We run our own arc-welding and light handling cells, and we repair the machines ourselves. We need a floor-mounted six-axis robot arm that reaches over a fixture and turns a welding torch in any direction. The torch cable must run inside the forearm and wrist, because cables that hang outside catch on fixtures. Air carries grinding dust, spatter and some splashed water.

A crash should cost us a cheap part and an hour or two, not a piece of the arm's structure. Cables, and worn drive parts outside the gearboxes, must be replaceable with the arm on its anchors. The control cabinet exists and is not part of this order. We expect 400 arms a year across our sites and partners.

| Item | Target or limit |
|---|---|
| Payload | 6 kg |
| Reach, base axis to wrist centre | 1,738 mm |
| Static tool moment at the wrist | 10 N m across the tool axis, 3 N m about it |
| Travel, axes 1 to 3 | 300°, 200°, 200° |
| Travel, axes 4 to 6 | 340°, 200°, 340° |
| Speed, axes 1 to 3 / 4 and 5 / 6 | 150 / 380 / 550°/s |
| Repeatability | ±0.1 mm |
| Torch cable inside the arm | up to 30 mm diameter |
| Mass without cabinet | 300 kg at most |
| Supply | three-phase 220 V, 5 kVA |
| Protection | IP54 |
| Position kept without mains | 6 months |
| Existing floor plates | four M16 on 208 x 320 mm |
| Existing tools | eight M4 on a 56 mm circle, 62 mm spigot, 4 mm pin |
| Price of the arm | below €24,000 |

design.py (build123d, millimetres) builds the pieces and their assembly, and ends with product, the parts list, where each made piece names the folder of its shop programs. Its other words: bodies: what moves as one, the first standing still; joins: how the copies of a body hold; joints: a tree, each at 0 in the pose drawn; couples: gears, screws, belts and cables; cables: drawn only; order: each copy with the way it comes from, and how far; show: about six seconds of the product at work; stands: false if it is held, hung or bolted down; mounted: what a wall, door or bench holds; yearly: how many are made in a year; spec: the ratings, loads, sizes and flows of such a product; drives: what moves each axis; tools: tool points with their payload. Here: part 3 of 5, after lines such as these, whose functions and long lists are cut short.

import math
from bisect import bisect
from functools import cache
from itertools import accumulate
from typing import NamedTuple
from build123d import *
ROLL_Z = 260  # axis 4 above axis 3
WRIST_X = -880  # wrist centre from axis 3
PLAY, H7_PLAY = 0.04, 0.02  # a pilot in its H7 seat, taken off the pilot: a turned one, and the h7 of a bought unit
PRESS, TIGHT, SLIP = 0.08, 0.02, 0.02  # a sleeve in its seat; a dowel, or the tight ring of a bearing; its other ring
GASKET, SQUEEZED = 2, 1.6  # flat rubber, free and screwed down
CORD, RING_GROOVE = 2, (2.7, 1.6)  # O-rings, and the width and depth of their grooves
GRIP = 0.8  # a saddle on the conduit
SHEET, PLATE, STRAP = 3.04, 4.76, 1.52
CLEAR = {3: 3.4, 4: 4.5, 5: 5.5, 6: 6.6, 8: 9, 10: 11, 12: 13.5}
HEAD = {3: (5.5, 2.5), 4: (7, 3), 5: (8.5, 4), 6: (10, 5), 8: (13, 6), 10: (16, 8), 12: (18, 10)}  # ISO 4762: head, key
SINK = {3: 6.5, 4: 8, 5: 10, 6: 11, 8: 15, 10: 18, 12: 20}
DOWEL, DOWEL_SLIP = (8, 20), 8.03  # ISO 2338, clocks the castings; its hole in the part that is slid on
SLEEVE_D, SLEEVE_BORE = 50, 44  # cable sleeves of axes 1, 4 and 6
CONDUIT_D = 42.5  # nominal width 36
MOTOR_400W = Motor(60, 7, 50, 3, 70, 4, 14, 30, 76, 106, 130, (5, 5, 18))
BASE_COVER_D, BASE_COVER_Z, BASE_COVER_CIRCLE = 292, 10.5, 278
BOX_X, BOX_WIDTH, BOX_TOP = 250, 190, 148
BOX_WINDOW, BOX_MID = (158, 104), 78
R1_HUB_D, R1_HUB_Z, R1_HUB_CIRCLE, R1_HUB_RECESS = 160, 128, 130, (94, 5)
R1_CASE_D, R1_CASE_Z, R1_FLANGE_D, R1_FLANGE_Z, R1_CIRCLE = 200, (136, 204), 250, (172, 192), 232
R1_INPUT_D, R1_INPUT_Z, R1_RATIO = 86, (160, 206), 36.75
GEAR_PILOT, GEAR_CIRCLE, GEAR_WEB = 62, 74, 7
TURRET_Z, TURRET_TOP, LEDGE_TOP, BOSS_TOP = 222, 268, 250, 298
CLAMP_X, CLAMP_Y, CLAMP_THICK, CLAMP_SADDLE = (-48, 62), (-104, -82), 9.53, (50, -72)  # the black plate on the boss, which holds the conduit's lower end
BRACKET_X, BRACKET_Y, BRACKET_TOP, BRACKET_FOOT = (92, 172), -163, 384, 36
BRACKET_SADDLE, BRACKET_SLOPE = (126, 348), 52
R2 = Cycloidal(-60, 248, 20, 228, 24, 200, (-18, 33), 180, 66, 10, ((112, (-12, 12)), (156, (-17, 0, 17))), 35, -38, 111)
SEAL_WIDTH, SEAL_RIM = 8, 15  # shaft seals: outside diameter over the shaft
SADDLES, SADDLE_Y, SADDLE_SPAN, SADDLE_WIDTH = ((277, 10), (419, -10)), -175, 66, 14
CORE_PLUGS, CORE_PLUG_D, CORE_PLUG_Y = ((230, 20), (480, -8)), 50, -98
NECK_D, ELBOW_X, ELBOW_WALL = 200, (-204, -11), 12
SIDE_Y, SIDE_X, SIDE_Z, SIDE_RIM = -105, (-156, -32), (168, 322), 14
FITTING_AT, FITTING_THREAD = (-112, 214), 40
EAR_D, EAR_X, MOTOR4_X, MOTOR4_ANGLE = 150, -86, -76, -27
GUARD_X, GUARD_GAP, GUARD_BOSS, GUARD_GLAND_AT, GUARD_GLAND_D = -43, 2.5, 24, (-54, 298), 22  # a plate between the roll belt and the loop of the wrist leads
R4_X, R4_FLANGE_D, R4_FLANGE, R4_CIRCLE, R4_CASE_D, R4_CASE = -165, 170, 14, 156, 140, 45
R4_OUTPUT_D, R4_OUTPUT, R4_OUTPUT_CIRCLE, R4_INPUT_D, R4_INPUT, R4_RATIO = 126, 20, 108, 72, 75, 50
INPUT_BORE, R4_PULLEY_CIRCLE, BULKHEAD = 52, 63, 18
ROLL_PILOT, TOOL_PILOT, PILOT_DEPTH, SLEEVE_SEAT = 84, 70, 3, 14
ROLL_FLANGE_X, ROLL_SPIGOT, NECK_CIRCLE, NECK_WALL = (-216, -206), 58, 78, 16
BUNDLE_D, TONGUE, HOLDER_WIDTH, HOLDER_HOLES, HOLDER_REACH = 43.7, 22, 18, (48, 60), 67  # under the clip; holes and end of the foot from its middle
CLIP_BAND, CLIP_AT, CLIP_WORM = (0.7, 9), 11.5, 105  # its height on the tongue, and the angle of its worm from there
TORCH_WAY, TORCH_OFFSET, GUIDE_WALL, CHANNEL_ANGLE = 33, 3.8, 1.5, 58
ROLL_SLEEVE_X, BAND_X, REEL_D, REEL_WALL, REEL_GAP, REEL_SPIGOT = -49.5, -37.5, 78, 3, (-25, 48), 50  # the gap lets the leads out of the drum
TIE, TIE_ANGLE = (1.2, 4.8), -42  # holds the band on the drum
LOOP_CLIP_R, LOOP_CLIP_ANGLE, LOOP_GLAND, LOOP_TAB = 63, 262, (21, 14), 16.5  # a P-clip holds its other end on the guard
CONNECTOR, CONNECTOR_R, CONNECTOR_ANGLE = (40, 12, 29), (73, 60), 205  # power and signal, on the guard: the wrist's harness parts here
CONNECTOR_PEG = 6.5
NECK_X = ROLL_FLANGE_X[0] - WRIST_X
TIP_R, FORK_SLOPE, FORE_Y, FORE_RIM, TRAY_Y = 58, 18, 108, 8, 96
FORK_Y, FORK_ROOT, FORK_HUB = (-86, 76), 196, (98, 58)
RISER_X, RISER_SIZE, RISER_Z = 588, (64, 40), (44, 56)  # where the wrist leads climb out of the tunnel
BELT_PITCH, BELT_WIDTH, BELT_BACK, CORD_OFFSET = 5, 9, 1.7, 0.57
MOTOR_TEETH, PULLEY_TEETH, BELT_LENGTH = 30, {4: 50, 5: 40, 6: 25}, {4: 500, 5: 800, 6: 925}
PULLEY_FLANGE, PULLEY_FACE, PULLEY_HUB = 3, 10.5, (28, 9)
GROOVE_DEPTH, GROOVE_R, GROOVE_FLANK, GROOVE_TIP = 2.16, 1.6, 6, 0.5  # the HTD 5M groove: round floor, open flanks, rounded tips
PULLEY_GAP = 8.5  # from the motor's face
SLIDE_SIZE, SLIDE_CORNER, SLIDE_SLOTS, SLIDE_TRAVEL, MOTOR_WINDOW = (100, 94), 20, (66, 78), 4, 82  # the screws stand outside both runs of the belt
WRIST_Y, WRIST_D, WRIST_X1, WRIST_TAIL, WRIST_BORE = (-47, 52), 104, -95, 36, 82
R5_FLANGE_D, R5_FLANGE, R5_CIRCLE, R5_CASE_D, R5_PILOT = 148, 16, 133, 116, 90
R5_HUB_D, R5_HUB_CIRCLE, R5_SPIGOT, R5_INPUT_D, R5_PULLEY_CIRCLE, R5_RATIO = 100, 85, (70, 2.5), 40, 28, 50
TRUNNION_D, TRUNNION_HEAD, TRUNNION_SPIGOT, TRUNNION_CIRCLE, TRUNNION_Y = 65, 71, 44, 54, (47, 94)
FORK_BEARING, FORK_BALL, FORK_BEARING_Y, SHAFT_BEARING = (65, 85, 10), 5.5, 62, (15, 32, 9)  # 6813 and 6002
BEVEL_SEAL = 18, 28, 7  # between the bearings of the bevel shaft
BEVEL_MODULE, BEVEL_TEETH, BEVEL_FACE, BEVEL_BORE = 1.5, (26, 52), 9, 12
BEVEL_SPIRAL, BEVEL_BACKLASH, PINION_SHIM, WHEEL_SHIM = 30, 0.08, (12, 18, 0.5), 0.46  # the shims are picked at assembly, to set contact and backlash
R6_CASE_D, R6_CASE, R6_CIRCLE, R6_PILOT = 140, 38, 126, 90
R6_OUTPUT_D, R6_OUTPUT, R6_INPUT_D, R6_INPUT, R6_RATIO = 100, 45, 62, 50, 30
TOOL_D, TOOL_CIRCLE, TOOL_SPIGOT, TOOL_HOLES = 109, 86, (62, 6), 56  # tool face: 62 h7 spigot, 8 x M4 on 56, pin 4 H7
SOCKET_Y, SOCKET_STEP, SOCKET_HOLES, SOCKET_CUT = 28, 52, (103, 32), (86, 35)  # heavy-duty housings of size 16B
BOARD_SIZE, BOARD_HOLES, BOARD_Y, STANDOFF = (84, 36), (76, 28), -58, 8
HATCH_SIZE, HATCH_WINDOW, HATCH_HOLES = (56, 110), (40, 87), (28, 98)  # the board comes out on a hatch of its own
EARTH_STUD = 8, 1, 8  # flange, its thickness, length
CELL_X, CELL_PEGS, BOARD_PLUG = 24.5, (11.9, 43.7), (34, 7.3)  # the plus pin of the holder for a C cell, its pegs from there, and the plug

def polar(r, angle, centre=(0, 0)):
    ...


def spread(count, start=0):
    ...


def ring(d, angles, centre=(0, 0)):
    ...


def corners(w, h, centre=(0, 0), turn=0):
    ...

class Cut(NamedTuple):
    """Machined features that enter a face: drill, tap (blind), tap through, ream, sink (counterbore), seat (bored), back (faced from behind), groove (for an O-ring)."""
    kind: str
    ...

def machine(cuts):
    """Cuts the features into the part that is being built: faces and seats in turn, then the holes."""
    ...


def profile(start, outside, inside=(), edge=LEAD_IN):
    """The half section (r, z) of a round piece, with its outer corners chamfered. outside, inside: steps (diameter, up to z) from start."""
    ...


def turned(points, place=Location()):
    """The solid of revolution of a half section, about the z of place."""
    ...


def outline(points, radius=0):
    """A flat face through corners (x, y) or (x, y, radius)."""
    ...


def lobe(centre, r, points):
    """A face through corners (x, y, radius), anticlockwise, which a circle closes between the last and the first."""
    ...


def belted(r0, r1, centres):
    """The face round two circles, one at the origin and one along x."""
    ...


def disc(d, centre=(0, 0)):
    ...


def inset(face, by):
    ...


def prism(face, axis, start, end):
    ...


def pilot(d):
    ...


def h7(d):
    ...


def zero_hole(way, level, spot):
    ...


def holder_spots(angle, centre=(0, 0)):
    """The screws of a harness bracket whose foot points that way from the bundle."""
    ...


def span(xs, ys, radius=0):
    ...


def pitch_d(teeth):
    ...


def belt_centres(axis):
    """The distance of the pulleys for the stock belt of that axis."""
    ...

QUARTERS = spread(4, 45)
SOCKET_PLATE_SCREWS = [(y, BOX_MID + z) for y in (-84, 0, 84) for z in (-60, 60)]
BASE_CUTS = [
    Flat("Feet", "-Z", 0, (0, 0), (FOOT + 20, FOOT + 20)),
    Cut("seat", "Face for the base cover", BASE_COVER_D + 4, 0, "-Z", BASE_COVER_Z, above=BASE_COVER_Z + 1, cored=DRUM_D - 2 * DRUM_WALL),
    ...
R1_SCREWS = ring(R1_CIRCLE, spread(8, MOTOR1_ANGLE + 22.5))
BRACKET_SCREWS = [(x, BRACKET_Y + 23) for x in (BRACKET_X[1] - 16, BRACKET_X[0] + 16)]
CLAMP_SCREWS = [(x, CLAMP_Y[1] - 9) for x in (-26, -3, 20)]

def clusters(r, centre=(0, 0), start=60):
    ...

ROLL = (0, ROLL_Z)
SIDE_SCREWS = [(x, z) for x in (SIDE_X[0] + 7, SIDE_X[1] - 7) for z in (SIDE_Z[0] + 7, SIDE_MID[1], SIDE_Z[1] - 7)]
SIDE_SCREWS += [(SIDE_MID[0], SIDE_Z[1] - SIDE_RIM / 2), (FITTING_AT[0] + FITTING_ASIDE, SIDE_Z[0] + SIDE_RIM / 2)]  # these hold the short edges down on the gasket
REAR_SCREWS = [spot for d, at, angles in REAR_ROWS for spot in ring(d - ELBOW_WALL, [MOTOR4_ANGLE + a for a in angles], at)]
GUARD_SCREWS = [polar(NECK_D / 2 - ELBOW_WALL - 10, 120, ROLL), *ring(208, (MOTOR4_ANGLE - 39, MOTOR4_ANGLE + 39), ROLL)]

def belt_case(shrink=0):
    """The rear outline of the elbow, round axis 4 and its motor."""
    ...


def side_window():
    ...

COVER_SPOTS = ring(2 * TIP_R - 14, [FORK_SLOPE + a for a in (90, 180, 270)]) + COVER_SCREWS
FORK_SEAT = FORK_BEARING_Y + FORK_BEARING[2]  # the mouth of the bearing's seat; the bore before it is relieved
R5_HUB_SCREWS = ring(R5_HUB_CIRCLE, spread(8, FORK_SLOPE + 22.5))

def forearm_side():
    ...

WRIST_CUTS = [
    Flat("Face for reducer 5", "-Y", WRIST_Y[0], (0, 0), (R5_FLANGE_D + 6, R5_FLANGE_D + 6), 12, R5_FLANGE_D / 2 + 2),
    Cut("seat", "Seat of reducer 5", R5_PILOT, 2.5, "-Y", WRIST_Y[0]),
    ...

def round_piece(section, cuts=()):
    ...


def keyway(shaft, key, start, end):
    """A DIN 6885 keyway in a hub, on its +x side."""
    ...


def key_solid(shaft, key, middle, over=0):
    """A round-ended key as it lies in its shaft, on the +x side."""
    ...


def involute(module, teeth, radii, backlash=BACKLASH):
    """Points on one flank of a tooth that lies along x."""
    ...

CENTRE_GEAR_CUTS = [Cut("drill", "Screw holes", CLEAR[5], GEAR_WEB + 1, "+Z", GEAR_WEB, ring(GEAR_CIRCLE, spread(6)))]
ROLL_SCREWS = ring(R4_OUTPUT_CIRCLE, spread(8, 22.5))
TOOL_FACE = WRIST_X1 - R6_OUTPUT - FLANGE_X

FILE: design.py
TOOL_FLANGE = profile(-PILOT_DEPTH, [(pilot(TOOL_PILOT), 0), (TOOL_D, TOOL_FACE - TOOL_SPIGOT[1]), (TOOL_SPIGOT[0], TOOL_FACE)], [(SLEEVE_D, SLEEVE_SEAT - PILOT_DEPTH), (SLEEVE_BORE, TOOL_FACE)], edge=0.3)
TOOL_FLANGE_CUTS = [Cut("sink", "Counterbores", SINK[5], 7, "+Z", TOOL_FACE - TOOL_SPIGOT[1], ring(TOOL_CIRCLE, spread(8, 22.5))),
                    tool_holes := Cut("drill", "Output screws", CLEAR[5], TOOL_FACE - TOOL_SPIGOT[1] - 6, "+Z", TOOL_FACE - TOOL_SPIGOT[1] - 7, ring(TOOL_CIRCLE, spread(8, 22.5))),
                    Cut("tap", "Tool screws", 4, 9, "+Z", TOOL_FACE, ring(TOOL_HOLES, spread(8, 22.5))),
                    Cut("ream", "Tool pin", 4, 8, "+Z", TOOL_FACE, ring(TOOL_HOLES, [90]))]
TOOL_ZERO = zero_hole("-Y", -TOOL_D / 2, (0, (TOOL_FACE - TOOL_SPIGOT[1]) / 2))


def make_tool_flange():
    return round_piece(TOOL_FLANGE, [*TOOL_FLANGE_CUTS, TOOL_ZERO])


SHAFT_SEATS = (TRUNNION_Y[0] + 3, TRUNNION_Y[1] - SHAFT_BEARING[2])
BEVEL_SEAL_Y = SHAFT_SEATS[1] - BEVEL_SEAL[2] - 3  # its lip looks toward the gears; the room before it is packed with grease
# Each bearing has one tight ring. The fork bearing slides on the trunnion, clear of its head: reducer 5 alone places the wrist along its axis.
TRUNNION_JOURNAL, SHAFT_JOURNAL, SHAFT_BORE = TRUNNION_D - SLIP, SHAFT_BEARING[0] + TIGHT / 2, SHAFT_BEARING[1] + SLIP  # ground g6 and m5; H7
TRUNNION = profile(TRUNNION_Y[0], [(pilot(TRUNNION_SPIGOT), WRIST_Y[1]), (TRUNNION_JOURNAL, FORK_SEAT + 1), (TRUNNION_HEAD, TRUNNION_Y[1])],
                   [(SHAFT_BORE, SHAFT_SEATS[0] + SHAFT_BEARING[2]), (BEVEL_SEAL[1] - 2, BEVEL_SEAL_Y), (BEVEL_SEAL[1], SHAFT_SEATS[1]), (SHAFT_BORE, TRUNNION_Y[1])])
TRUNNION_CUTS = [Cut("drill", "Screw holes", CLEAR[4], TRUNNION_Y[1] - WRIST_Y[1] + 1, "+Z", TRUNNION_Y[1], ring(TRUNNION_CIRCLE, spread(6, 30)))]


def make_trunnion():
    return round_piece(TRUNNION, TRUNNION_CUTS)


BELT_Y = TRAY_Y + PULLEY_GAP + PULLEY_FLANGE  # where the teeth of the wrist pulleys begin
TWIST_PULLEY_Y, BEVEL_KEY, BEVEL_KEY_Y, TWIST_KEY_Y = BELT_Y + PULLEY_FACE + PULLEY_FLANGE, (4, 4, 14), 39, 108
BEVEL_SHAFT = profile(30, [(BEVEL_BORE, SHAFT_SEATS[0]), (SHAFT_JOURNAL, SHAFT_SEATS[0] + SHAFT_BEARING[2]), (BEVEL_SEAL[0], SHAFT_SEATS[1]),
                           (SHAFT_JOURNAL, TRUNNION_Y[1] + 2), (MOTOR_400W.shaft - PLAY / 2, TWIST_PULLEY_Y)], edge=0.3)
BEVEL_TRACK = BEVEL_SEAL_Y - 2, SHAFT_SEATS[1] - 2.5  # hardened and ground; a cone leads the lip onto it
BEVEL_SHAFT = [(r, BEVEL_TRACK[1]) if z == SHAFT_SEATS[1] - 0.3 else (r - 0.4, z) if z == SHAFT_SEATS[1] and r > SHAFT_JOURNAL / 2 else (r, z) for r, z in BEVEL_SHAFT]
SHAFT_KEYS = [(BEVEL_BORE, BEVEL_KEY, BEVEL_KEY_Y), (MOTOR_400W.shaft, MOTOR_400W.key, TWIST_KEY_Y)]


def make_bevel_shaft():
    with BuildPart() as shaft:
        add(turned(BEVEL_SHAFT))
        add([key_solid(*key, over=1) for key in SHAFT_KEYS], mode=Mode.SUBTRACT)
    return shaft.part


# ---------------------------------------------------------------- Pulleys
def pulley_d(teeth):
    return round(pitch_d(teeth) - 2 * CORD_OFFSET, 2)


def groove_side(teeth):
    """One side of the groove that lies along x: the centres of its floor and of the tip beside it, the way square to the flank between them, and the angle at which the tip meets the rim."""
    rim, normal = pulley_d(teeth) / 2, 90 + GROOVE_FLANK
    floor = rim - GROOVE_DEPTH + GROOVE_R, 0
    start = Vector(polar(GROOVE_R + GROOVE_TIP, normal, floor))
    along = start.dot(Vector(polar(1, GROOVE_FLANK)))
    tip = polar(math.sqrt(along**2 + (rim - GROOVE_TIP) ** 2 - start.length**2) - along, GROOVE_FLANK, (start.X, start.Y))
    return floor, tip, normal, math.degrees(math.atan2(tip[1], tip[0]))


def pulley(section, teeth, start, cuts=(), keyed=False):
    """A 5M pulley whose grooves run from start out through its open side."""
    floor, tip, normal, meets = groove_side(teeth)
    with BuildSketch() as groove:
        with BuildLine():
            RadiusArc(polar(GROOVE_TIP, meets, tip), polar(-GROOVE_TIP, normal, tip), GROOVE_TIP)
            Line(polar(-GROOVE_TIP, normal, tip), polar(GROOVE_R, normal, floor))
            Polyline(polar(GROOVE_TIP, meets, tip), polar(GROOVE_TIP + 1, meets, tip), (polar(GROOVE_TIP + 1, meets, tip)[0], 0))
            mirror(about=Plane.XZ)
            ThreePointArc(polar(GROOVE_R, normal, floor), polar(-GROOVE_R, 0, floor), polar(GROOVE_R, -normal, floor))
        make_face()
    with BuildPart() as wheel:
        add(turned(section))
        add([prism(Rot(0, 0, a) * groove.face(), "Z", start, start + PULLEY_FACE + 1) for a in spread(teeth)], mode=Mode.SUBTRACT)
        if keyed:
            add(keyway(MOTOR_400W.shaft, MOTOR_400W.key, 0, HUB_END), mode=Mode.SUBTRACT)
        machine(cuts)
    return wheel.part


HUB_END = PULLEY_FLANGE + PULLEY_FACE + PULLEY_HUB[1]
SET_SCREW = Cut("tap through", "Set screw", 4, PULLEY_HUB[0] / 2 - 4, "+Y", PULLEY_HUB[0] / 2, [(0, HUB_END - PULLEY_HUB[1] / 2)])
RIM_HOLES = Cut("tap", "Rim screws", 3, 6, "+Z", PULLEY_FLANGE + PULLEY_FACE, ring(PULLEY_HUB[0] + 7, spread(3, 30)))


def flange_d(teeth):
    return round(pitch_d(teeth)) + 6


def keyed_section(teeth):
    return profile(0, [(flange_d(teeth), PULLEY_FLANGE), (pulley_d(teeth), PULLEY_FLANGE + PULLEY_FACE), (PULLEY_HUB[0], HUB_END)], [(MOTOR_400W.shaft, HUB_END)], edge=0.3)


def make_motor_pulley():
    return pulley(keyed_section(MOTOR_TEETH), MOTOR_TEETH, PULLEY_FLANGE, [SET_SCREW, RIM_HOLES], keyed=True)


def make_twist_pulley():
    return pulley(keyed_section(PULLEY_TEETH[6]), PULLEY_TEETH[6], PULLEY_FLANGE, [SET_SCREW], keyed=True)


# The twist belt spans ten pulley diameters, so both its pulleys have a second rim: pressed on the driven one, screwed to the motor's.
TWIST_RIM = profile(0, [(flange_d(PULLEY_TEETH[6]), 2)], [(PULLEY_HUB[0] - 2 * TIGHT, 2)], edge=0.3)


def make_twist_pulley_rim():
    return round_piece(TWIST_RIM)


RIM_D = {4: 85, 5: 69}
R5_LENGTH = WRIST_Y[0] - FORK_Y[0] + R5_SPIGOT[1]
TEETH_FROM = {4: MOTOR4_X + PULLEY_GAP + PULLEY_FLANGE - R4_X - R4_INPUT, 5: BELT_Y + WRIST_Y[0] - R5_LENGTH}
PULLEY_END = {axis: start + PULLEY_FACE for axis, start in TEETH_FROM.items()}
PULLEY_SCREWS = {4: ring(R4_PULLEY_CIRCLE, spread(6)), 5: ring(R5_PULLEY_CIRCLE, spread(4))}
PULLEY_BORE = {4: INPUT_BORE, 5: 10}
PULLEY_CUTS = {axis: [Cut("drill", "Screw holes", CLEAR[4], PULLEY_END[axis] + 1, "+Z", PULLEY_END[axis], spots)] for axis, spots in PULLEY_SCREWS.items()}
ROLL_PULLEY = profile(-PILOT_DEPTH, [(RIM_D[4], TEETH_FROM[4]), (pulley_d(PULLEY_TEETH[4]), PULLEY_END[4])], [(R4_INPUT_D, 0), (PULLEY_BORE[4], PULLEY_END[4])], edge=0.3)
BEND_PULLEY = profile(-PILOT_DEPTH, [(pilot(16), 0), (R5_INPUT_D, TEETH_FROM[5] - 3), (RIM_D[5], TEETH_FROM[5]), (pulley_d(PULLEY_TEETH[5]), PULLEY_END[5])], [(PULLEY_BORE[5], PULLEY_END[5])], edge=0.3)


def make_roll_pulley():
    return pulley(ROLL_PULLEY, PULLEY_TEETH[4], TEETH_FROM[4], PULLEY_CUTS[4])


def make_bend_pulley():
    return pulley(BEND_PULLEY, PULLEY_TEETH[5], TEETH_FROM[5], PULLEY_CUTS[5])


# ---------------------------------------------------------------- Sheet pieces
def pierced(face, *holes):
    """A flat face with round holes: (diameter, spots)."""
    with BuildSketch() as flat:
        add(face)
        for d, spots in holes:
            with Locations(*spots):
                Circle(d / 2, mode=Mode.SUBTRACT)
    return flat.sketch.face()


def plate(face, thickness, cuts=()):
    with BuildPart() as piece:
        extrude(face, thickness, dir=(0, 0, 1))
        machine(cuts)
    return piece.part


def rim_flat(axis):
    return pierced(disc(RIM_D[axis]), (PULLEY_BORE[axis], [(0, 0)]), (CLEAR[4], PULLEY_SCREWS[axis]))


def make_roll_pulley_rim():
    return plate(rim_flat(4), STRAP)


def make_bend_pulley_rim():
    return plate(rim_flat(5), STRAP)


def motor_rim_flat():
    return pierced(disc(flange_d(MOTOR_TEETH)), (PULLEY_HUB[0] + 0.3, [(0, 0)]), (CLEAR[3], RIM_HOLES.spots))


def make_motor_pulley_rim():
    return plate(motor_rim_flat(), STRAP)


def wheel_shim_flat():
    return pierced(disc(R6_INPUT_D - 0.4), (INPUT_BORE, [(0, 0)]))


def make_wheel_shim():
    return plate(wheel_shim_flat(), WHEEL_SHIM)


SLIDE_CUTS = [Cut("seat", "Motor pilot", MOTOR_400W.pilot, PLATE + 0.5, "+Z", PLATE, above=0.5, cored=MOTOR_400W.pilot - 0.8),
              Cut("tap through", "Motor screws", 4, PLATE + 0.5, "+Z", PLATE, ring(MOTOR_400W.circle, QUARTERS))]


def slide_flat():
    with BuildSketch() as flat:
        RectangleRounded(*SLIDE_SIZE, SLIDE_CORNER)
        Circle(SLIDE_CUTS[0].cored / 2, mode=Mode.SUBTRACT)
        with Locations(*corners(*SLIDE_SLOTS)):
            SlotCenterToCenter(SLIDE_TRAVEL, CLEAR[5], mode=Mode.SUBTRACT)
    return flat.sketch.face()


def make_motor_slide():
    return plate(slide_flat(), PLATE, SLIDE_CUTS)


GUARD_CUTS = [loop_clip_hole := Cut("tap through", "Clip screw", 4, SHEET + 0.5, "+Z", SHEET, [polar(LOOP_CLIP_R + LOOP_TAB, LOOP_CLIP_ANGLE, ROLL)])]
CONNECTORS_AT = [polar(r, CONNECTOR_ANGLE, ROLL) for r in CONNECTOR_R]
GUARD_GLAND_ANGLE = math.degrees(math.atan2(GUARD_GLAND_AT[1] - ROLL_Z, GUARD_GLAND_AT[0]))


def guard_flat():
    """It comes off over the drum, and its gland's hole is open to the edge."""
    with BuildSketch() as flat:
        add(pierced(belt_case(ELBOW_WALL + GUARD_GAP), (REEL_D + 3, [ROLL]), (GUARD_GLAND_D, [GUARD_GLAND_AT]), (CLEAR[4], GUARD_SCREWS), (CONNECTOR_PEG, CONNECTORS_AT)))
        with Locations(GUARD_GLAND_AT):
            Rectangle(2 * GUARD_GLAND_D, GUARD_GLAND_D / 2, rotation=GUARD_GLAND_ANGLE, align=(Align.MIN, Align.CENTER), mode=Mode.SUBTRACT)
    return flat.sketch.face()


def make_belt_guard():
    return plate(guard_flat(), SHEET, GUARD_CUTS)


CLAMP_PLATE_CUTS = [Cut("drill", "Screw holes", CLEAR[6], CLAMP_THICK + 1, "+Z", CLAMP_THICK, CLAMP_SCREWS),
                    clamp_saddle_holes := Cut("tap through", "Saddle screws", 5, CLAMP_THICK + 0.5, "+Z", CLAMP_THICK, ring(SADDLE_SPAN, (90, 270), CLAMP_SADDLE))]

def clamp_plate_flat():
    left, near, far = 2 * CLAMP_SADDLE[0] - CLAMP_X[1], *(CLAMP_SADDLE[1] + side * (SADDLE_SPAN / 2 + 9) for side in (-1, 1))
    return outline([(CLAMP_X[0], CLAMP_Y[0]), (left, CLAMP_Y[0]), (left, near), (CLAMP_X[1], near), (CLAMP_X[1], far), (left, far), (left, CLAMP_Y[1]), (CLAMP_X[0], CLAMP_Y[1])], 3)


def make_clamp_plate():
    return plate(clamp_plate_flat(), CLAMP_THICK, CLAMP_PLATE_CUTS)


def base_cover_flat():
    return pierced(disc(BASE_COVER_D), (CLEAR[5], base_cover_holes.spots))


def make_base_cover():
    return plate(base_cover_flat(), SHEET)


def base_gasket_flat():
    return pierced(base_cover_flat(), (2 * BASE_COVER_CIRCLE - BASE_COVER_D, [(0, 0)]))


def make_base_gasket():
    return plate(base_gasket_flat(), GASKET)


def side_plate_flat():
    return pierced(span(SIDE_X, SIDE_Z, 6), (CLEAR[4], SIDE_SCREWS), (FITTING_THREAD + 0.5, [FITTING_AT]))


def make_side_plate():
    return plate(side_plate_flat(), SHEET)


def side_gasket_flat():
    return pierced(span(SIDE_X, SIDE_Z, 6) - side_window(), (CLEAR[4], SIDE_SCREWS))


def make_side_gasket():
    return plate(side_gasket_flat(), GASKET)


def rear_gasket_flat():
    return pierced(belt_case(0.5) - belt_case(ELBOW_WALL), (CLEAR[5], REAR_SCREWS))


def make_rear_gasket():
    return plate(rear_gasket_flat(), GASKET)


def rear_plate_flat():
    return pierced(belt_case(0.5), (CLEAR[5], REAR_SCREWS), (REEL_SPIGOT + 4, [ROLL]))


def make_rear_plate():
    return plate(rear_plate_flat(), SHEET)


SOCKETS = [(SOCKET_Y, BOX_MID + side * SOCKET_STEP / 2) for side in (-1, 1)]
HATCH_AT = (BOARD_Y, BOX_MID)
SOCKET_PLATE_CUTS = [socket_holes := Cut("tap through", "Socket screws", 4, PLATE + 0.5, "+Z", PLATE, [p for at in SOCKETS for p in corners(*SOCKET_HOLES, at)]),
                     hatch_holes := Cut("tap through", "Hatch screws", 4, PLATE + 0.5, "+Z", PLATE, corners(*HATCH_HOLES, HATCH_AT))]


def windowed(face, *windows):
    """A flat face with windows: (size, spots)."""
    with BuildSketch() as flat:
        add(face)
        for size, spots in windows:
            with Locations(*spots):
                RectangleRounded(*size, 3, mode=Mode.SUBTRACT)
    return flat.sketch.face()


def box_lid_flat():
    """The outline and the screw holes of the socket box."""
    return pierced(span((-BOX_WIDTH / 2 + 2, BOX_WIDTH / 2 - 2), (BOX_MID - 68, BOX_MID + 68), 6), (CLEAR[5], SOCKET_PLATE_SCREWS))


def socket_plate_flat():
    return windowed(box_lid_flat(), (SOCKET_CUT, SOCKETS), (HATCH_WINDOW, [HATCH_AT]))


def socket_gasket_flat():
    return windowed(box_lid_flat(), ((BOX_WINDOW[0] + 6, BOX_WINDOW[1]), [(0, BOX_MID)]))


def hatch_flat():
    return pierced(outline(corners(*HATCH_SIZE, HATCH_AT), 6), (CLEAR[4], hatch_holes.spots))


def make_battery_hatch():
    return plate(hatch_flat(), SHEET)


def hatch_gasket_flat():
    return windowed(hatch_flat(), (HATCH_WINDOW, [HATCH_AT]))


def make_hatch_gasket():
    return plate(hatch_gasket_flat(), GASKET)


def make_socket_gasket():
    return plate(socket_gasket_flat(), GASKET)


def make_socket_plate():
    return plate(socket_plate_flat(), PLATE, SOCKET_PLATE_CUTS)


def gasket_flat():
    window = pierced(inset(forearm_side(), FORE_RIM), (2 * FORE_RIM - 2, COVER_SPOTS))
    with BuildSketch() as flat:
        add(pierced(forearm_side(), (CLEAR[4], COVER_SPOTS)))
        add(window, mode=Mode.SUBTRACT)
    return flat.sketch.face()


def make_gasket():
    return plate(gasket_flat(), GASKET)


BRACKET_Z, BRACKET_BEND = LEDGE_TOP - 1, 3
BRACKET_HOLES = ring(SADDLE_SPAN, (BRACKET_SLOPE, BRACKET_SLOPE + 180), BRACKET_SADDLE)
BRACKET_BOLTS = Cut("drill", "Saddle bolts", CLEAR[5], SHEET + 0.5, "-Y", BRACKET_Y, BRACKET_HOLES)
BRACKET_CORNERS = [(BRACKET_X[1], BRACKET_TOP, 4), (BRACKET_X[0] + 42, BRACKET_TOP, 8), (BRACKET_X[0], BRACKET_TOP - 54, 8)]


def make_conduit_bracket():
    section = outline([(BRACKET_Y, BRACKET_Z, BRACKET_BEND + SHEET), (BRACKET_Y + BRACKET_FOOT, BRACKET_Z), (BRACKET_Y + BRACKET_FOOT, BRACKET_Z + SHEET),
                       (BRACKET_Y + SHEET, BRACKET_Z + SHEET, BRACKET_BEND), (BRACKET_Y + SHEET, BRACKET_TOP + 1), (BRACKET_Y, BRACKET_TOP + 1)])
    with BuildPart() as bracket:
        add(prism(section, "X", BRACKET_X[0] - 1, BRACKET_X[1] + 1))
        add(prism(outline([(BRACKET_X[0], BRACKET_Z - 1), (BRACKET_X[1], BRACKET_Z - 1), *BRACKET_CORNERS]), "Y", BRACKET_Y - 1, 0), mode=Mode.INTERSECT)
        machine([BRACKET_BOLTS, Cut("drill", "Foot screws", CLEAR[6], SHEET + 1, "+Z", BRACKET_Z + SHEET, BRACKET_SCREWS)])
    return bracket.part


HOLDER_CUTS = [Cut("drill", "Screw holes", CLEAR[5], SHEET + 1, "+Z", SHEET, holder_spots(0))]


def make_harness_bracket():
    """An angle about the axis of the bundle, which lies against its tongue."""
    r = BUNDLE_D / 2
    section = outline([(r, 0, BRACKET_BEND + SHEET), (HOLDER_REACH, 0), (HOLDER_REACH, SHEET), (r + SHEET, SHEET, BRACKET_BEND), (r + SHEET, TONGUE), (r, TONGUE)])
    with BuildPart() as bracket:
        add(prism(section, "Y", -HOLDER_WIDTH / 2, HOLDER_WIDTH / 2))
        machine(HOLDER_CUTS)
    return bracket.part


SADDLE_BEND, SADDLE_END = 1.5, SADDLE_SPAN / 2 + 7


def make_saddle():
    r = CONDUIT_D / 2
    with BuildPart() as saddle:
        with BuildSketch(Plane.XZ) as section:
            with Locations((0, r - GRIP)):
                Circle(r + STRAP)
                Rectangle(2 * (r + STRAP), r - GRIP, align=(Align.CENTER, Align.MAX))
            Rectangle(2 * SADDLE_END, STRAP, align=(Align.CENTER, Align.MIN))
            with Locations((0, r - GRIP)):
                Circle(r, mode=Mode.SUBTRACT)
                Rectangle(2 * r, 2 * r, align=(Align.CENTER, Align.MAX), mode=Mode.SUBTRACT)
            for x, y, radius in ((r + STRAP, STRAP, SADDLE_BEND), (r, 0, SADDLE_BEND + STRAP)):
                fillet([section.vertices().sort_by_distance((side * x, y))[0] for side in (-1, 1)], radius)
        extrude(amount=SADDLE_WIDTH / 2, both=True)
        machine([Cut("drill", "Screw holes", CLEAR[5], STRAP + 1, "+Z", STRAP, ring(SADDLE_SPAN, (0, 180)))])
    return saddle.part


# ---------------------------------------------------------------- Guide tube of axis 4, printed, as the bore leaves no room for a mould's draft; z runs along the elbow's x
TORCH_AT, BAND_WIDTH = (0, -TORCH_OFFSET), 25.5
GUIDE_X = WRIST_X + NECK_X - NECK_WALL - TONGUE, ELBOW_X[1] + SQUEEZED + SHEET - 1


def sector(r, start, end):
    return outline([(0, 0), *[polar(2 * r, start + (end - start) * k / 2) for k in range(3)]]) & disc(2 * r)


def lead_channel(d):
    """The room of the wrist leads, between the torch cable's tube and a bore."""
    return (sector(d / 2, 90 - CHANNEL_ANGLE, 90 + CHANNEL_ANGLE) - disc(TORCH_WAY + 2 * GUIDE_WALL, TORCH_AT)).face()


def make_guide_tube():
    band_end, flare = BAND_X + BAND_WIDTH, 3
    with BuildPart() as guide:
        add(prism(disc(BUNDLE_D), "Z", GUIDE_X[0], ROLL_SLEEVE_X))
        add(prism(lead_channel(SLEEVE_D), "Z", GUIDE_X[0] - 1, ROLL_SLEEVE_X + 1), mode=Mode.SUBTRACT)
        add(prism(disc(TORCH_WAY + 2 * GUIDE_WALL, TORCH_AT), "Z", ROLL_SLEEVE_X, GUIDE_X[1]))
        add(prism((sector(SLEEVE_D / 2, 200, 340) - disc(TORCH_WAY, TORCH_AT)).face(), "Z", ROLL_SLEEVE_X, BAND_X))  # stops on the sleeve
        add(prism((disc(REEL_D) - disc(REEL_D - 2 * REEL_WALL) - sector(REEL_D, *REEL_GAP)).face(), "Z", BAND_X, band_end))
        add([prism(Rot(0, 0, a) * span((0, REEL_D / 2 - 1), (-REEL_WALL / 2, REEL_WALL / 2)), "Z", BAND_X, band_end) for a in (150, 220, 290)])
        add(turned(profile(band_end + 0.5, [(REEL_SPIGOT, GUIDE_X[1])])))
        add(prism(disc(TORCH_WAY, TORCH_AT), "Z", GUIDE_X[0] - 1, GUIDE_X[1] + 1), mode=Mode.SUBTRACT)
        for end, radius in zip(GUIDE_X, (GUIDE_WALL - 0.5, flare)):
            fillet(guide.edges().filter_by(GeomType.CIRCLE).filter_by(lambda edge: abs(2 * edge.radius - TORCH_WAY) < 0.01 and abs(edge.center().Z - end) < 0.01), radius)
    return guide.part


BOARD = 1.6


def make_battery_board():
    return plate(pierced(span((-BOARD_SIZE[0] / 2, BOARD_SIZE[0] / 2), (-BOARD_SIZE[1] / 2, BOARD_SIZE[1] / 2)), (3.2, corners(*BOARD_HOLES)), (3.8, [(CELL_X - x, 0) for x in CELL_PEGS])), BOARD)


# ---------------------------------------------------------------- Bought: motors, with the flange face at z = 0 and the shaft along z
GAP = 0.1  # between the parts of a unit that turn in each other


def plugs(m):
    """The power and the encoder plug of a motor: diameter, reach from the axis, place along it."""
    big = m.square > 100
    return (30 if big else 16, m.square / 2 + (26 if big else 6), 16 - m.stator), (22 if big else 12, m.square / 2 + (14 if big else 4), -(m.brake + m.length) / 2)


def motor_shell(m, start, end):
    cut = m.square / 2 - (m.circle / 2 - HEAD[m.screw][0] / 2 - 1) * math.sqrt(2) + m.square / 2
    half = m.square / 2
    return prism(outline([p for a in spread(4) for p in (polar(half, a, polar(cut - half, a + 90)), polar(half, a, polar(half - cut, a + 90)))], 2), "Z", start, end)


def rotor_d(m):
    return round(m.square * 0.52)


def key_middle(m):
    return m.shaft_length - m.key[2] / 2 - 2


@cache
def make_motor_stator(m):
    d, reach, at = plugs(m)[0]
    with BuildPart() as stator:
        add(prism(span((-m.square / 2, m.square / 2), (-m.square / 2, m.square / 2)) & disc(m.circle + HEAD[m.screw][0] + (0 if m.square < 70 else 6)), "Z", -m.flange, 0))
        add([motor_shell(m, -m.stator, -m.flange), prism(disc(h7(m.pilot)), "Z", 0, m.pilot_height), prism(disc(d, (0, at)), "X", m.square / 2 - 1, reach)])
        add(turned(profile(-m.stator - 1, [(rotor_d(m) + 1, -m.flange - 6), (m.shaft + 6 + GAP, m.pilot_height + 1)], edge=0)), mode=Mode.SUBTRACT)
        machine([Cut("drill", "Flange holes", CLEAR[m.screw], m.flange + 0.01, "+Z", 0, ring(m.circle, QUARTERS))])
    return stator.part


@cache
def make_motor_rotor(m):
    section = profile(6 - m.length, [(m.shaft - 4, 6 - m.stator), (rotor_d(m), -m.flange - 8), (m.shaft + 6, m.pilot_height + (2 if m.square > 100 else -1)), (m.shaft, m.shaft_length)])
    with BuildPart() as rotor:
        add(turned(section))
        add(key_solid(m.shaft, m.key, key_middle(m), 1), mode=Mode.SUBTRACT)
        machine(shaft_end(m))
    return rotor.part


def shaft_end(m):
    return [Cut("tap", "Shaft end", m.screw + m.screw % 2, 18, "+Z", m.shaft_length)] if m.square > 60 else []


@cache
def make_motor_brake(m):
    with BuildPart() as brake:
        add(motor_shell(m, -m.brake, -m.stator))
        add(prism(disc(m.shaft - 4 + GAP), "Z", -m.length, 0), mode=Mode.SUBTRACT)
    return brake.part


@cache
def make_motor_encoder(m):
    d, reach, at = plugs(m)[1]
    with BuildPart() as encoder:
        add(turned(profile(-m.length, [(round(m.square * (0.66 if m.square > 100 else 0.92)), -m.brake)], edge=2)))
        add(prism(disc(d, (0, at)), "X", m.square / 4, reach))
        add(prism(disc(m.shaft - 4 + GAP), "Z", 5 - m.length, 0), mode=Mode.SUBTRACT)
    return encoder.part


@cache
def make_key(shaft, key):
    with BuildPart() as piece:
        add(key_solid(shaft, key, 0))
    return piece.part


# ---------------------------------------------------------------- Bought: reducers, each as case, output and input
HUB_RING, OUTPUT_RING = 100, 52  # the bores of the O-rings on the output faces
INPUT_SUNK = 25  # the end of an input gear, under the output face


def grooved(section, cuts, ring_d, level, way):
    """A part of a reducer with the groove of its O-ring in the face at that level."""
    with BuildPart() as case:
        add(round_piece(section, cuts))
        add(prism(disc(ring_d + 2 * CORD + 1) - disc(ring_d - 0.4), "Z", level + way * 0.1, level - way * 0.8 * CORD), mode=Mode.SUBTRACT)
    return case.part


R1_HUB_CUTS = [Cut("tap", "Hub screws", 12, 24, "-Z", R1_HUB_Z, hub_holes.spots)]
R1_INPUT_CUTS = [Cut("tap", "Gear screws", 5, 12, "+Z", R1_INPUT_Z[1], CENTRE_GEAR_CUTS[0].spots)]


def make_reducer1_hub():
    section = profile(R1_HUB_Z, [(h7(R1_HUB_D), R1_CASE_Z[1] - 3 - GAP)], [(R1_HUB_RECESS[0], R1_HUB_Z + R1_HUB_RECESS[1]), (SLEEVE_D + 6, R1_INPUT_Z[0]), (R1_INPUT_D + GAP, R1_CASE_Z[1] - 3 - GAP)])
    return grooved(section, R1_HUB_CUTS, HUB_RING, R1_HUB_Z, -1)


def make_reducer1_case():
    section = profile(R1_CASE_Z[0], [(R1_CASE_D, R1_FLANGE_Z[0]), (R1_FLANGE_D, R1_FLANGE_Z[1]), (h7(R1_CASE_D), R1_CASE_Z[1])],
                      [(R1_HUB_D + GAP, R1_CASE_Z[1] - 3), (R1_INPUT_D + GAP, R1_CASE_Z[1])])
    return grooved(section, [Cut("drill", "Case screws", CLEAR[10], 21, "+Z", R1_FLANGE_Z[1], R1_SCREWS)], R1_CASE_D + 3, R1_FLANGE_Z[1], 1)


def make_reducer1_input():
    return round_piece(profile(R1_INPUT_Z[0] + GAP, [(R1_INPUT_D, R1_INPUT_Z[1]), (h7(GEAR_PILOT), R1_INPUT_Z[1] + 6)], [(SLEEVE_D + 4, R1_INPUT_Z[1] + 6)]), R1_INPUT_CUTS)


def make_cycloidal_case(r):
    section = profile(r.case_z[0], [(h7(r.case_d), 0), (r.flange_d, r.flange), (r.case_d, r.case_z[1])], [(r.output_d + GAP, r.case_z[1])])
    return grooved(section, [Cut("drill", "Case screws", CLEAR[8], r.flange + 1, "+Z", r.flange, ring(r.circle, spread(r.screws, 180 / r.screws)))], r.case_d + 3, 0, -1)


def output_cuts(r):
    start = 60 if r is R2 else 0
    return [Cut("tap", "Output screws", r.screw, 2 * r.screw + 4, "+Z", r.output_z, clusters(r, start=start)),
            Cut("ream", "Dowel", DOWEL[0] - TIGHT, DOWEL[1] / 2, "+Z", r.output_z, ring(r.cluster[1][0], [start + 60]))]


def make_cycloidal_output(r):
    return grooved(profile(r.case_z[0] + 1, [(h7(r.output_d), r.output_z)], [(r.input_d + GAP, r.output_z)]), output_cuts(r), OUTPUT_RING, r.output_z, 1)


def make_cycloidal_input(r, m):
    """The input gear, keyed to the motor's shaft and screwed against its end."""
    start, end, top = r.motor_z + m.pilot_height + 2.5, r.motor_z + m.shaft_length, r.output_z - INPUT_SUNK
    with BuildPart() as gear:
        add(turned(profile(start, [(r.input_d, top)], [(m.shaft, end), (CLEAR[shaft_end(m)[0].d], top)])))
        add(keyway(m.shaft, m.key, start, end - 1), mode=Mode.SUBTRACT)
    return gear.part


R4_OUTPUT_CUTS = [Cut("tap", "Output screws", 8, 16, "+Z", R4_OUTPUT, ROLL_SCREWS)]
R4_INPUT_CUTS = [Cut("tap", "Pulley screws", 4, 10, "-Z", -R4_INPUT, PULLEY_SCREWS[4])]


def make_reducer4_case():
    section = profile(-R4_CASE, [(h7(R4_CASE_D), 0), (R4_FLANGE_D, R4_FLANGE)], [(R4_INPUT_D + GAP, 8 - R4_CASE), (R4_OUTPUT_D + GAP, R4_FLANGE)])
    return round_piece(section, [Cut("drill", "Case screws", CLEAR[6], R4_FLANGE + 1, "+Z", R4_FLANGE, ring(R4_CIRCLE, spread(12, 15)))])


def make_reducer4_output():
    return round_piece(profile(8 + GAP - R4_CASE, [(R4_OUTPUT_D, R4_OUTPUT)], [(R4_INPUT_D + GAP, R4_OUTPUT - 5), (ROLL_PILOT, R4_OUTPUT)]), R4_OUTPUT_CUTS)


def make_reducer4_input():
    return round_piece(profile(-R4_INPUT, [(h7(R4_INPUT_D), R4_OUTPUT - 6)], [(INPUT_BORE, R4_OUTPUT - 6)]), R4_INPUT_CUTS)


R5_HUB_CUTS = [Cut("tap", "Hub screws", 5, 12, "+Z", R5_LENGTH - R5_SPIGOT[1], R5_HUB_SCREWS)]
R5_INPUT_CUTS = [Cut("tap", "Pulley screws", 4, 11, "+Z", R5_LENGTH, PULLEY_SCREWS[5])]


def make_reducer5_case():
    section = profile(-2, [(h7(R5_PILOT), 0), (R5_FLANGE_D, R5_FLANGE), (R5_CASE_D, R5_LENGTH - 5)], [(R5_INPUT_D + GAP, 6), (R5_HUB_D + GAP, R5_LENGTH - 5)])
    return round_piece(section, [Cut("drill", "Case screws", CLEAR[4], R5_FLANGE + 1, "+Z", R5_FLANGE, r5_holes.spots)])


def make_reducer5_hub():
    return round_piece(profile(6 + GAP, [(R5_HUB_D, R5_LENGTH - R5_SPIGOT[1]), (h7(R5_SPIGOT[0]), R5_LENGTH)], [(R5_INPUT_D + GAP, R5_LENGTH)]), R5_HUB_CUTS)


def make_reducer5_input():
    return round_piece(profile(0, [(R5_INPUT_D, R5_LENGTH)], [(16, R5_LENGTH)]), R5_INPUT_CUTS)


R6_OUTPUT_CUTS = [Cut("tap", "Output screws", 5, 12, "+Z", R6_OUTPUT, tool_holes.spots)]
GEAR_SET_X = -53  # set screws of the bevel wheel


def make_reducer6_case():
    section = profile(-7, [(h7(R6_PILOT), 0), (R6_CASE_D, R6_CASE)], [(R6_INPUT_D + GAP, 6), (R6_OUTPUT_D + GAP, R6_CASE)], edge=1)
    return round_piece(section, [Cut("drill", "Case screws", CLEAR[4], R6_CASE + 1, "+Z", R6_CASE, r6_holes.spots)])


def make_reducer6_output():
    return round_piece(profile(6 + GAP, [(R6_OUTPUT_D, R6_OUTPUT)], [(R6_INPUT_D + GAP, R6_OUTPUT - 5), (TOOL_PILOT, R6_OUTPUT)]), R6_OUTPUT_CUTS)


def make_reducer6_input():
    with BuildPart() as shaft:
        add(turned(profile(-R6_INPUT, [(h7(R6_INPUT_D), R6_OUTPUT - 6)], [(INPUT_BORE, R6_OUTPUT - 6)])))
        for a in (0, 90):  # flats for the set screws
            add(Rot(0, 0, a) * prism(span((R6_INPUT_D / 2 - 1, R6_INPUT_D), (-10, 10)), "Z", WRIST_X1 - GEAR_SET_X - 4, WRIST_X1 - GEAR_SET_X + 4), mode=Mode.SUBTRACT)
    return shaft.part


# ---------------------------------------------------------------- Bought: bevel pair, with its apex at the origin
def bevel_gear(teeth, mate, inside, cuts, phase, hand):
    """A spiral bevel gear. inside: the half section from the heel of the teeth round hub and bore to the toe."""
    cone, reach = math.atan2(teeth, mate), BEVEL_MODULE * math.hypot(teeth, mate) / 2
    along, out, virtual = Vector(math.sin(cone), 0, math.cos(cone)), Vector(math.cos(cone), 0, -math.sin(cone)), teeth / math.cos(cone)
    on_cone = lambda height, share=1, across=0: (along * reach + out * height + Vector(0, across, 0)) * share
    toe, rz = 1 - BEVEL_FACE / reach, lambda p: (p.X, p.Z)
    blank = [rz(on_cone(-2 * BEVEL_MODULE, toe)), rz(on_cone(BEVEL_MODULE, toe)), rz(on_cone(BEVEL_MODULE)), rz(on_cone(-2 * BEVEL_MODULE))]
    pitch = BEVEL_MODULE * virtual / 2
    flank = [Vector(p).rotate(Axis.Z, -180 / virtual) for p in involute(BEVEL_MODULE, virtual, [pitch + k * BEVEL_MODULE for k in (-1.25, 0, 1.3)], BEVEL_BACKLASH)]

    def gap(share):
        a, b = ([on_cone(p.X - pitch, share, side * p.Y) for p in flank] for side in (1, -1))
        return Wire([Edge.make_three_point_arc(*a), Edge.make_line(a[2], b[2]), Edge.make_three_point_arc(*b[::-1]), Edge.make_line(b[0], a[0])]).rotate(Axis.Z, twist(share))
    twist = lambda share: hand * math.degrees(math.tan(math.radians(BEVEL_SPIRAL)) * math.log(2 * share / (1 + toe)) / math.sin(cone))
    space = Solid.make_loft([gap(toe - 0.03 + k * (1.06 - toe) / 3) for k in range(4)])
    with BuildPart() as gear:
        add(turned(blank + [(inside[0][0], blank[3][1] + 1), *inside, (inside[-1][0], blank[0][1])]))
        add([space.rotate(Axis.Z, a) for a in spread(teeth, phase)], mode=Mode.SUBTRACT)
        machine(cuts)
    return gear.part


BEVEL_HUB, WHEEL_HUB = 24, 74
PINION_SET = [Cut("tap through", "Set screw", 4, BEVEL_HUB / 2 - 3, "+Y", BEVEL_HUB / 2, [(0, 44.5)])]
WHEEL_SET = [Cut("tap through", "Set screw", 5, 8, way, WHEEL_HUB / 2, [(0, -GEAR_SET_X)]) for way in ("+X", "+Y")]


def make_bevel_pinion():
    back = SHAFT_SEATS[0] - PINION_SHIM[2]
    hub = [(BEVEL_HUB / 2, back - 1), (9.5, back - 1), (9.5, back), (BEVEL_BORE / 2, back)]
    with BuildPart() as pinion:
        add(bevel_gear(*BEVEL_TEETH, hub, PINION_SET, 180 / BEVEL_TEETH[0], 1))
        add(keyway(BEVEL_BORE, BEVEL_KEY, 20, 60), mode=Mode.SUBTRACT)
    return pinion.part


def make_bevel_wheel():
    seat = -WRIST_X1 - R6_INPUT - WHEEL_SHIM
    return bevel_gear(*BEVEL_TEETH[::-1], [(WHEEL_HUB / 2, seat + 16), (R6_INPUT_D / 2, seat + 16), (R6_INPUT_D / 2, seat), (INPUT_BORE / 2, seat)], WHEEL_SET, 0, -1)


# ---------------------------------------------------------------- Bought: small parts
@cache
def make_screw(d, length):
    """ISO 4762."""
    head, key = HEAD[d]
    with BuildPart() as screw:
        add(turned([(0, -length), (0.4 * d, -length), (d / 2, 0.1 * d - length), (d / 2, 0), (head / 2, 0), (head / 2, 0.9 * d), (head / 2 - 0.1 * d, d), (0, d)]))
        with BuildSketch(Plane.XY.offset(d)):
            RegularPolygon(key / 2, 6, major_radius=False)
        extrude(amount=-0.55 * d, mode=Mode.SUBTRACT)
    return screw.part


def make_button_screw(d, length):
    """ISO 7380."""
    head = [(0.95, 0), (0.95, 0.08), (0.86, 0.22), (0.38, 0.55), (0, 0.55)]
    with BuildPart() as screw:
        add(turned([(0, -length), (0.38 * d, -length), (d / 2, 0.12 * d - length), (d / 2, 0), *[(r * d, z * d) for r, z in head]]))
        with BuildSketch(Plane.XY.offset(0.55 * d)):
            RegularPolygon((d + 1) / 4, 6, major_radius=False)
        extrude(amount=-0.4 * d, mode=Mode.SUBTRACT)
    return screw.part


def make_earth_stud():
    """Stud-welded, as are the standoffs, so that no hole passes the plate's gasket."""
    flange, thickness, length = EARTH_STUD
    return round_piece([(0, 0), (flange / 2, 0), (flange / 2, thickness), (2, thickness), (2, length - 0.5), (1.55, length), (0, length)])


def make_earth_nut():
    """ISO 4032, M4."""
    with BuildPart() as nut:
        with BuildSketch():
            RegularPolygon(3.5, 6, major_radius=False)
            Circle(2, mode=Mode.SUBTRACT)
        extrude(amount=3.2)
    return nut.part


STANDOFF_CUTS = [Cut("tap", "Board screw", 3, 5, "+Z", STANDOFF)]


def make_standoff():
    return round_piece(profile(0, [(5, STANDOFF)], edge=0), STANDOFF_CUTS)


def make_stop_nut():
    """ISO 7040, M5."""
    with BuildPart() as nut:
        with BuildSketch():
            RegularPolygon(4, 6, major_radius=False)
        extrude(amount=4.7)
        add(prism(disc(7.5), "Z", 4.7, 6.2))
        add(prism(disc(5), "Z", -1, 7), mode=Mode.SUBTRACT)
    return nut.part


@cache
def make_set_screw(d, length):
    """ISO 4026."""
    with BuildPart() as screw:
        add(turned([(0, -length), (0.38 * d, -length), (d / 2, 0.12 * d - length), (d / 2, 0), (0, 0)]))
        with BuildSketch():
            RegularPolygon(d / 4, 6, major_radius=False)
        extrude(amount=-0.4 * length, mode=Mode.SUBTRACT)
    return screw.part


@cache
def make_ring(bore, d, width):
    """A bearing ring, washer, shim or dowel."""
    return round_piece(profile(0, [(d, width)], [(bore, width)] if bore else (), edge=0.3 if d - bore > 2 and width > 2 else 0))


def make_inner_ring(size):
    return make_ring(size[0], size[0] + 0.32 * (size[1] - size[0]), size[2])


def make_outer_ring(size):
    bore, d, width = size
    shield, race = (bore + 0.32 * (d - bore)) / 2 + GAP / 2, (d - 0.32 * (d - bore)) / 2
    return round_piece([(shield, 0.3), (race, 0.3), (race, 0), (d / 2, 0), (d / 2, width), (race, width), (race, width - 0.3), (shield, width - 0.3)])


def make_race(size, ball, outer):
    """A ring of a bearing whose other ring floats: the outer one with its balls, the inner one with their groove."""
    bore, d, width = size
    blank = make_outer_ring(size) if outer else make_inner_ring(size)
    with BuildPart() as race:
        add(blank)
        with Locations((0, 0, width / 2)):  # the row of balls is drawn as a ring
            Torus((bore + d) / 4, (ball if outer else ball + GAP) / 2, mode=Mode.ADD if outer else Mode.SUBTRACT)
    return race.part


@cache
def make_shaft_seal(shaft, outside=None, width=SEAL_WIDTH):
    """DIN 3760 A."""
    r, rim = shaft / 2, ((outside or shaft + SEAL_RIM) + 0.2) / 2
    wall = min(2, (rim - r) / 3)
    return round_piece([(r + 0.75 * wall, 0), (rim, 0), (rim, width), (rim - wall, width), (rim - wall, 2), (r + 1.5 * wall, 2), (r + 1.5 * wall, width - 1), (r + wall / 2, width - 1), (r - 0.2, width - 2.5)])


def make_o_ring(bore):
    with BuildPart() as o_ring:
        Torus((bore + CORD) / 2, CORD / 2)
    return o_ring.part


def make_belt(axis):
    """Between the driven pulley at the origin and the motor along x."""
    r0, r1 = pulley_d(PULLEY_TEETH[axis]) / 2, pulley_d(MOTOR_TEETH) / 2
    return plate(belted(r0 + BELT_BACK, r1 + BELT_BACK, belt_centres(axis)) - belted(r0, r1, belt_centres(axis)), BELT_WIDTH)


EYES = {10: (25, 45, 25, 17), 12: (30, 54, 30, 20.5)}  # DIN 580: collar, ring outside and inside, shank


@cache
def make_eye(d):
    collar, outside, inside, shank = EYES[d]
    with BuildPart() as eye:
        add(turned([(0, -shank), (d / 2, -shank), (d / 2, 0), (collar / 2, 0), (collar / 2, 0.3 * d), (collar / 2 - 4, 0.8 * d), (0, 0.8 * d)]))
        with Locations(Pos(0, 0, outside / 2 + 1.5) * Rot(90, 0, 0)):
            Torus((outside + inside) / 4, (outside - inside) / 4)
    return eye.part


def make_core_plug():
    """DIN 443."""
    r = pilot(CORE_PLUG_D) / 2
    return round_piece([(0, -10), (r - 1.5, -10), (r, -8.5), (r, -1), (r - 1.5, -1), (r - 1.5, -8.5), (0, -8.5)])


def make_blanking_plug():
    """Its collar seals round the end of the guide tube; its skin is cut out for a torch cable."""
    r, bore = REEL_SPIGOT / 2 + 2, REEL_SPIGOT / 2 - 0.1
    return round_piece([(bore, -SHEET - 1.2), (r + 1.5, -SHEET - 1.2), (r + 1.5, -SHEET), (r, -SHEET), (r, 0), (r + 4, 0), (r + 4, 1), (r - 2, 2.5), (0, 2.5), (0, 0.5), (bore, 0.5)])


# The leads by motor and kind: power and brake (0), encoder (1), earth of the link that carries it (2). Their diameters, and their places in each gland.
LEADS = {(n, kind): 5 if kind else d for n, d in enumerate((10, 10, 8, 6, 6, 6), 1) for kind in (0, 1)} | {(n, 2): 3.5 for n in (1, 3, 5)}
OUTER_LEADS = sorted(lead for lead, d in LEADS.items() if d < 10)
SWING_SPOTS = {(1, 0): (5.5, 0), (2, 0): (-5.5, 0)} | dict(zip(OUTER_LEADS, ring(32, spread(len(OUTER_LEADS), 90))))  # the thickest in the middle, where they bend least
CONDUIT_SPOTS = {(n, kind): polar(2.5, 90 * n) if kind == 2 else polar(11.5, 45 * (2 * n + kind)) for n, kind in LEADS if n > 2}
OUTLET_SPOTS = {(n, kind): polar(0 if kind == 2 else 9, 90 * (2 * n + kind)) for n, kind in LEADS if n in (3, 4)}
WRIST_LEADS = [(6, 0), (5, 0), (6, 1), (5, 1), (5, 2)]  # side by side, from the rear edge of their band
ROLL_SPOTS = {lead: polar(18.3, 90 - 22 * k) for k, lead in enumerate(WRIST_LEADS, -2)}
LANES = {lead: BAND_X + BAND_WIDTH - edge + LEADS[lead] / 2 for lead, edge in zip(WRIST_LEADS, accumulate(LEADS[lead] for lead in WRIST_LEADS))}
GUARD_SPOTS = dict(zip(WRIST_LEADS, ring(13, (92, 164, 20, 308, 236))))
CONNECTOR_SPOTS = dict(zip(WRIST_LEADS, (25, 18.5, 23, 17, 13)))  # over the guard
LOOP_SPOTS = dict(zip(WRIST_LEADS, ring(12, (72, 0, 144, 216, 288))))
RISER_SPOTS = {lead: (RISER_X + 10 * k, ROLL_SPOTS[lead][0]) for k, lead in zip((1, -2, 2, -1, 0), WRIST_LEADS)}


def make_gland(opening, spots, height):
    """A slit rubber insert, 0.2 a side larger than its opening."""
    return plate(pierced(inset(opening, -0.2), *[(LEADS[lead], [spot]) for lead, spot in spots.items()]), height)


def make_guard_gland():
    """A slit rubber grommet, with a groove for the guard."""
    section = profile(-8, [(GUARD_GLAND_D + 6, 0), (GUARD_GLAND_D + 0.4, SHEET), (GUARD_GLAND_D + 3, SHEET + 1)], edge=0)
    return round_piece(section, [Cut("drill", "Lead", LEADS[lead], SHEET + 10, "+Z", SHEET + 1, [spot]) for lead, spot in GUARD_SPOTS.items()])


def make_hose_clip():
    """DIN 3017: its band lies round the bundle and the tongue of a bracket, and its worm beside them."""
    thickness, width = CLIP_BAND
    r, tongue = BUNDLE_D / 2, BUNDLE_D / 2 + SHEET
    inside = lobe((0, 0), r, [(tongue, -HOLDER_WIDTH / 2), (tongue, HOLDER_WIDTH / 2)])
    with BuildPart() as clip:
        add(prism(inset(inside, -thickness), "Z", 0, width))
        add([Rot(0, 0, CLIP_WORM) * prism(face, "Y", start, 8) for face, start in ((disc(9.6, (r + 5, width / 2)), -8), (outline(ring(8, spread(6), (r + 5, width / 2))), -13))])
        add(prism(inside, "Z", -1, width + 1), mode=Mode.SUBTRACT)
    return clip.part


def make_drum_tie():
    """A cable tie round the band and the wall of the drum, with its head inside."""
    inside = span((REEL_D / 2 - REEL_WALL - 0.1, REEL_D / 2 + LEADS[5, 0]), (BAND_X, BAND_X + BAND_WIDTH))
    head = span((REEL_D / 2 - REEL_WALL - 6, REEL_D / 2 - REEL_WALL - 1), (BAND_X + 2, BAND_X + 8))
    with BuildPart() as tie:
        add([prism(inset(inside, -TIE[0]) - inside, "Y", -TIE[1] / 2, TIE[1] / 2), prism(head, "Y", -4, 4)])
    return tie.part


LOOP_CLIP = 0.8, 12  # its band

def make_loop_clip():
    """A P-clip, DIN 3016, on the guard at z = 0; the bundle runs along y."""
    thickness, width = LOOP_CLIP
    r = LOOP_GLAND[0] / 2 - 0.2
    with BuildPart() as clip:
        add([prism(disc(2 * (r + thickness), (0, r + thickness)), "Y", -width / 2, width / 2), prism(span((0, LOOP_TAB + 5), (0, 2 * thickness)), "Y", -width / 2, width / 2)])
        add(prism(disc(2 * r, (0, r + thickness)), "Y", -width, width), mode=Mode.SUBTRACT)
        machine([Cut("drill", "Screw hole", CLEAR[4], 2 * thickness + 1, "+Z", 2 * thickness, [(LOOP_TAB, 0)])])
    return clip.part
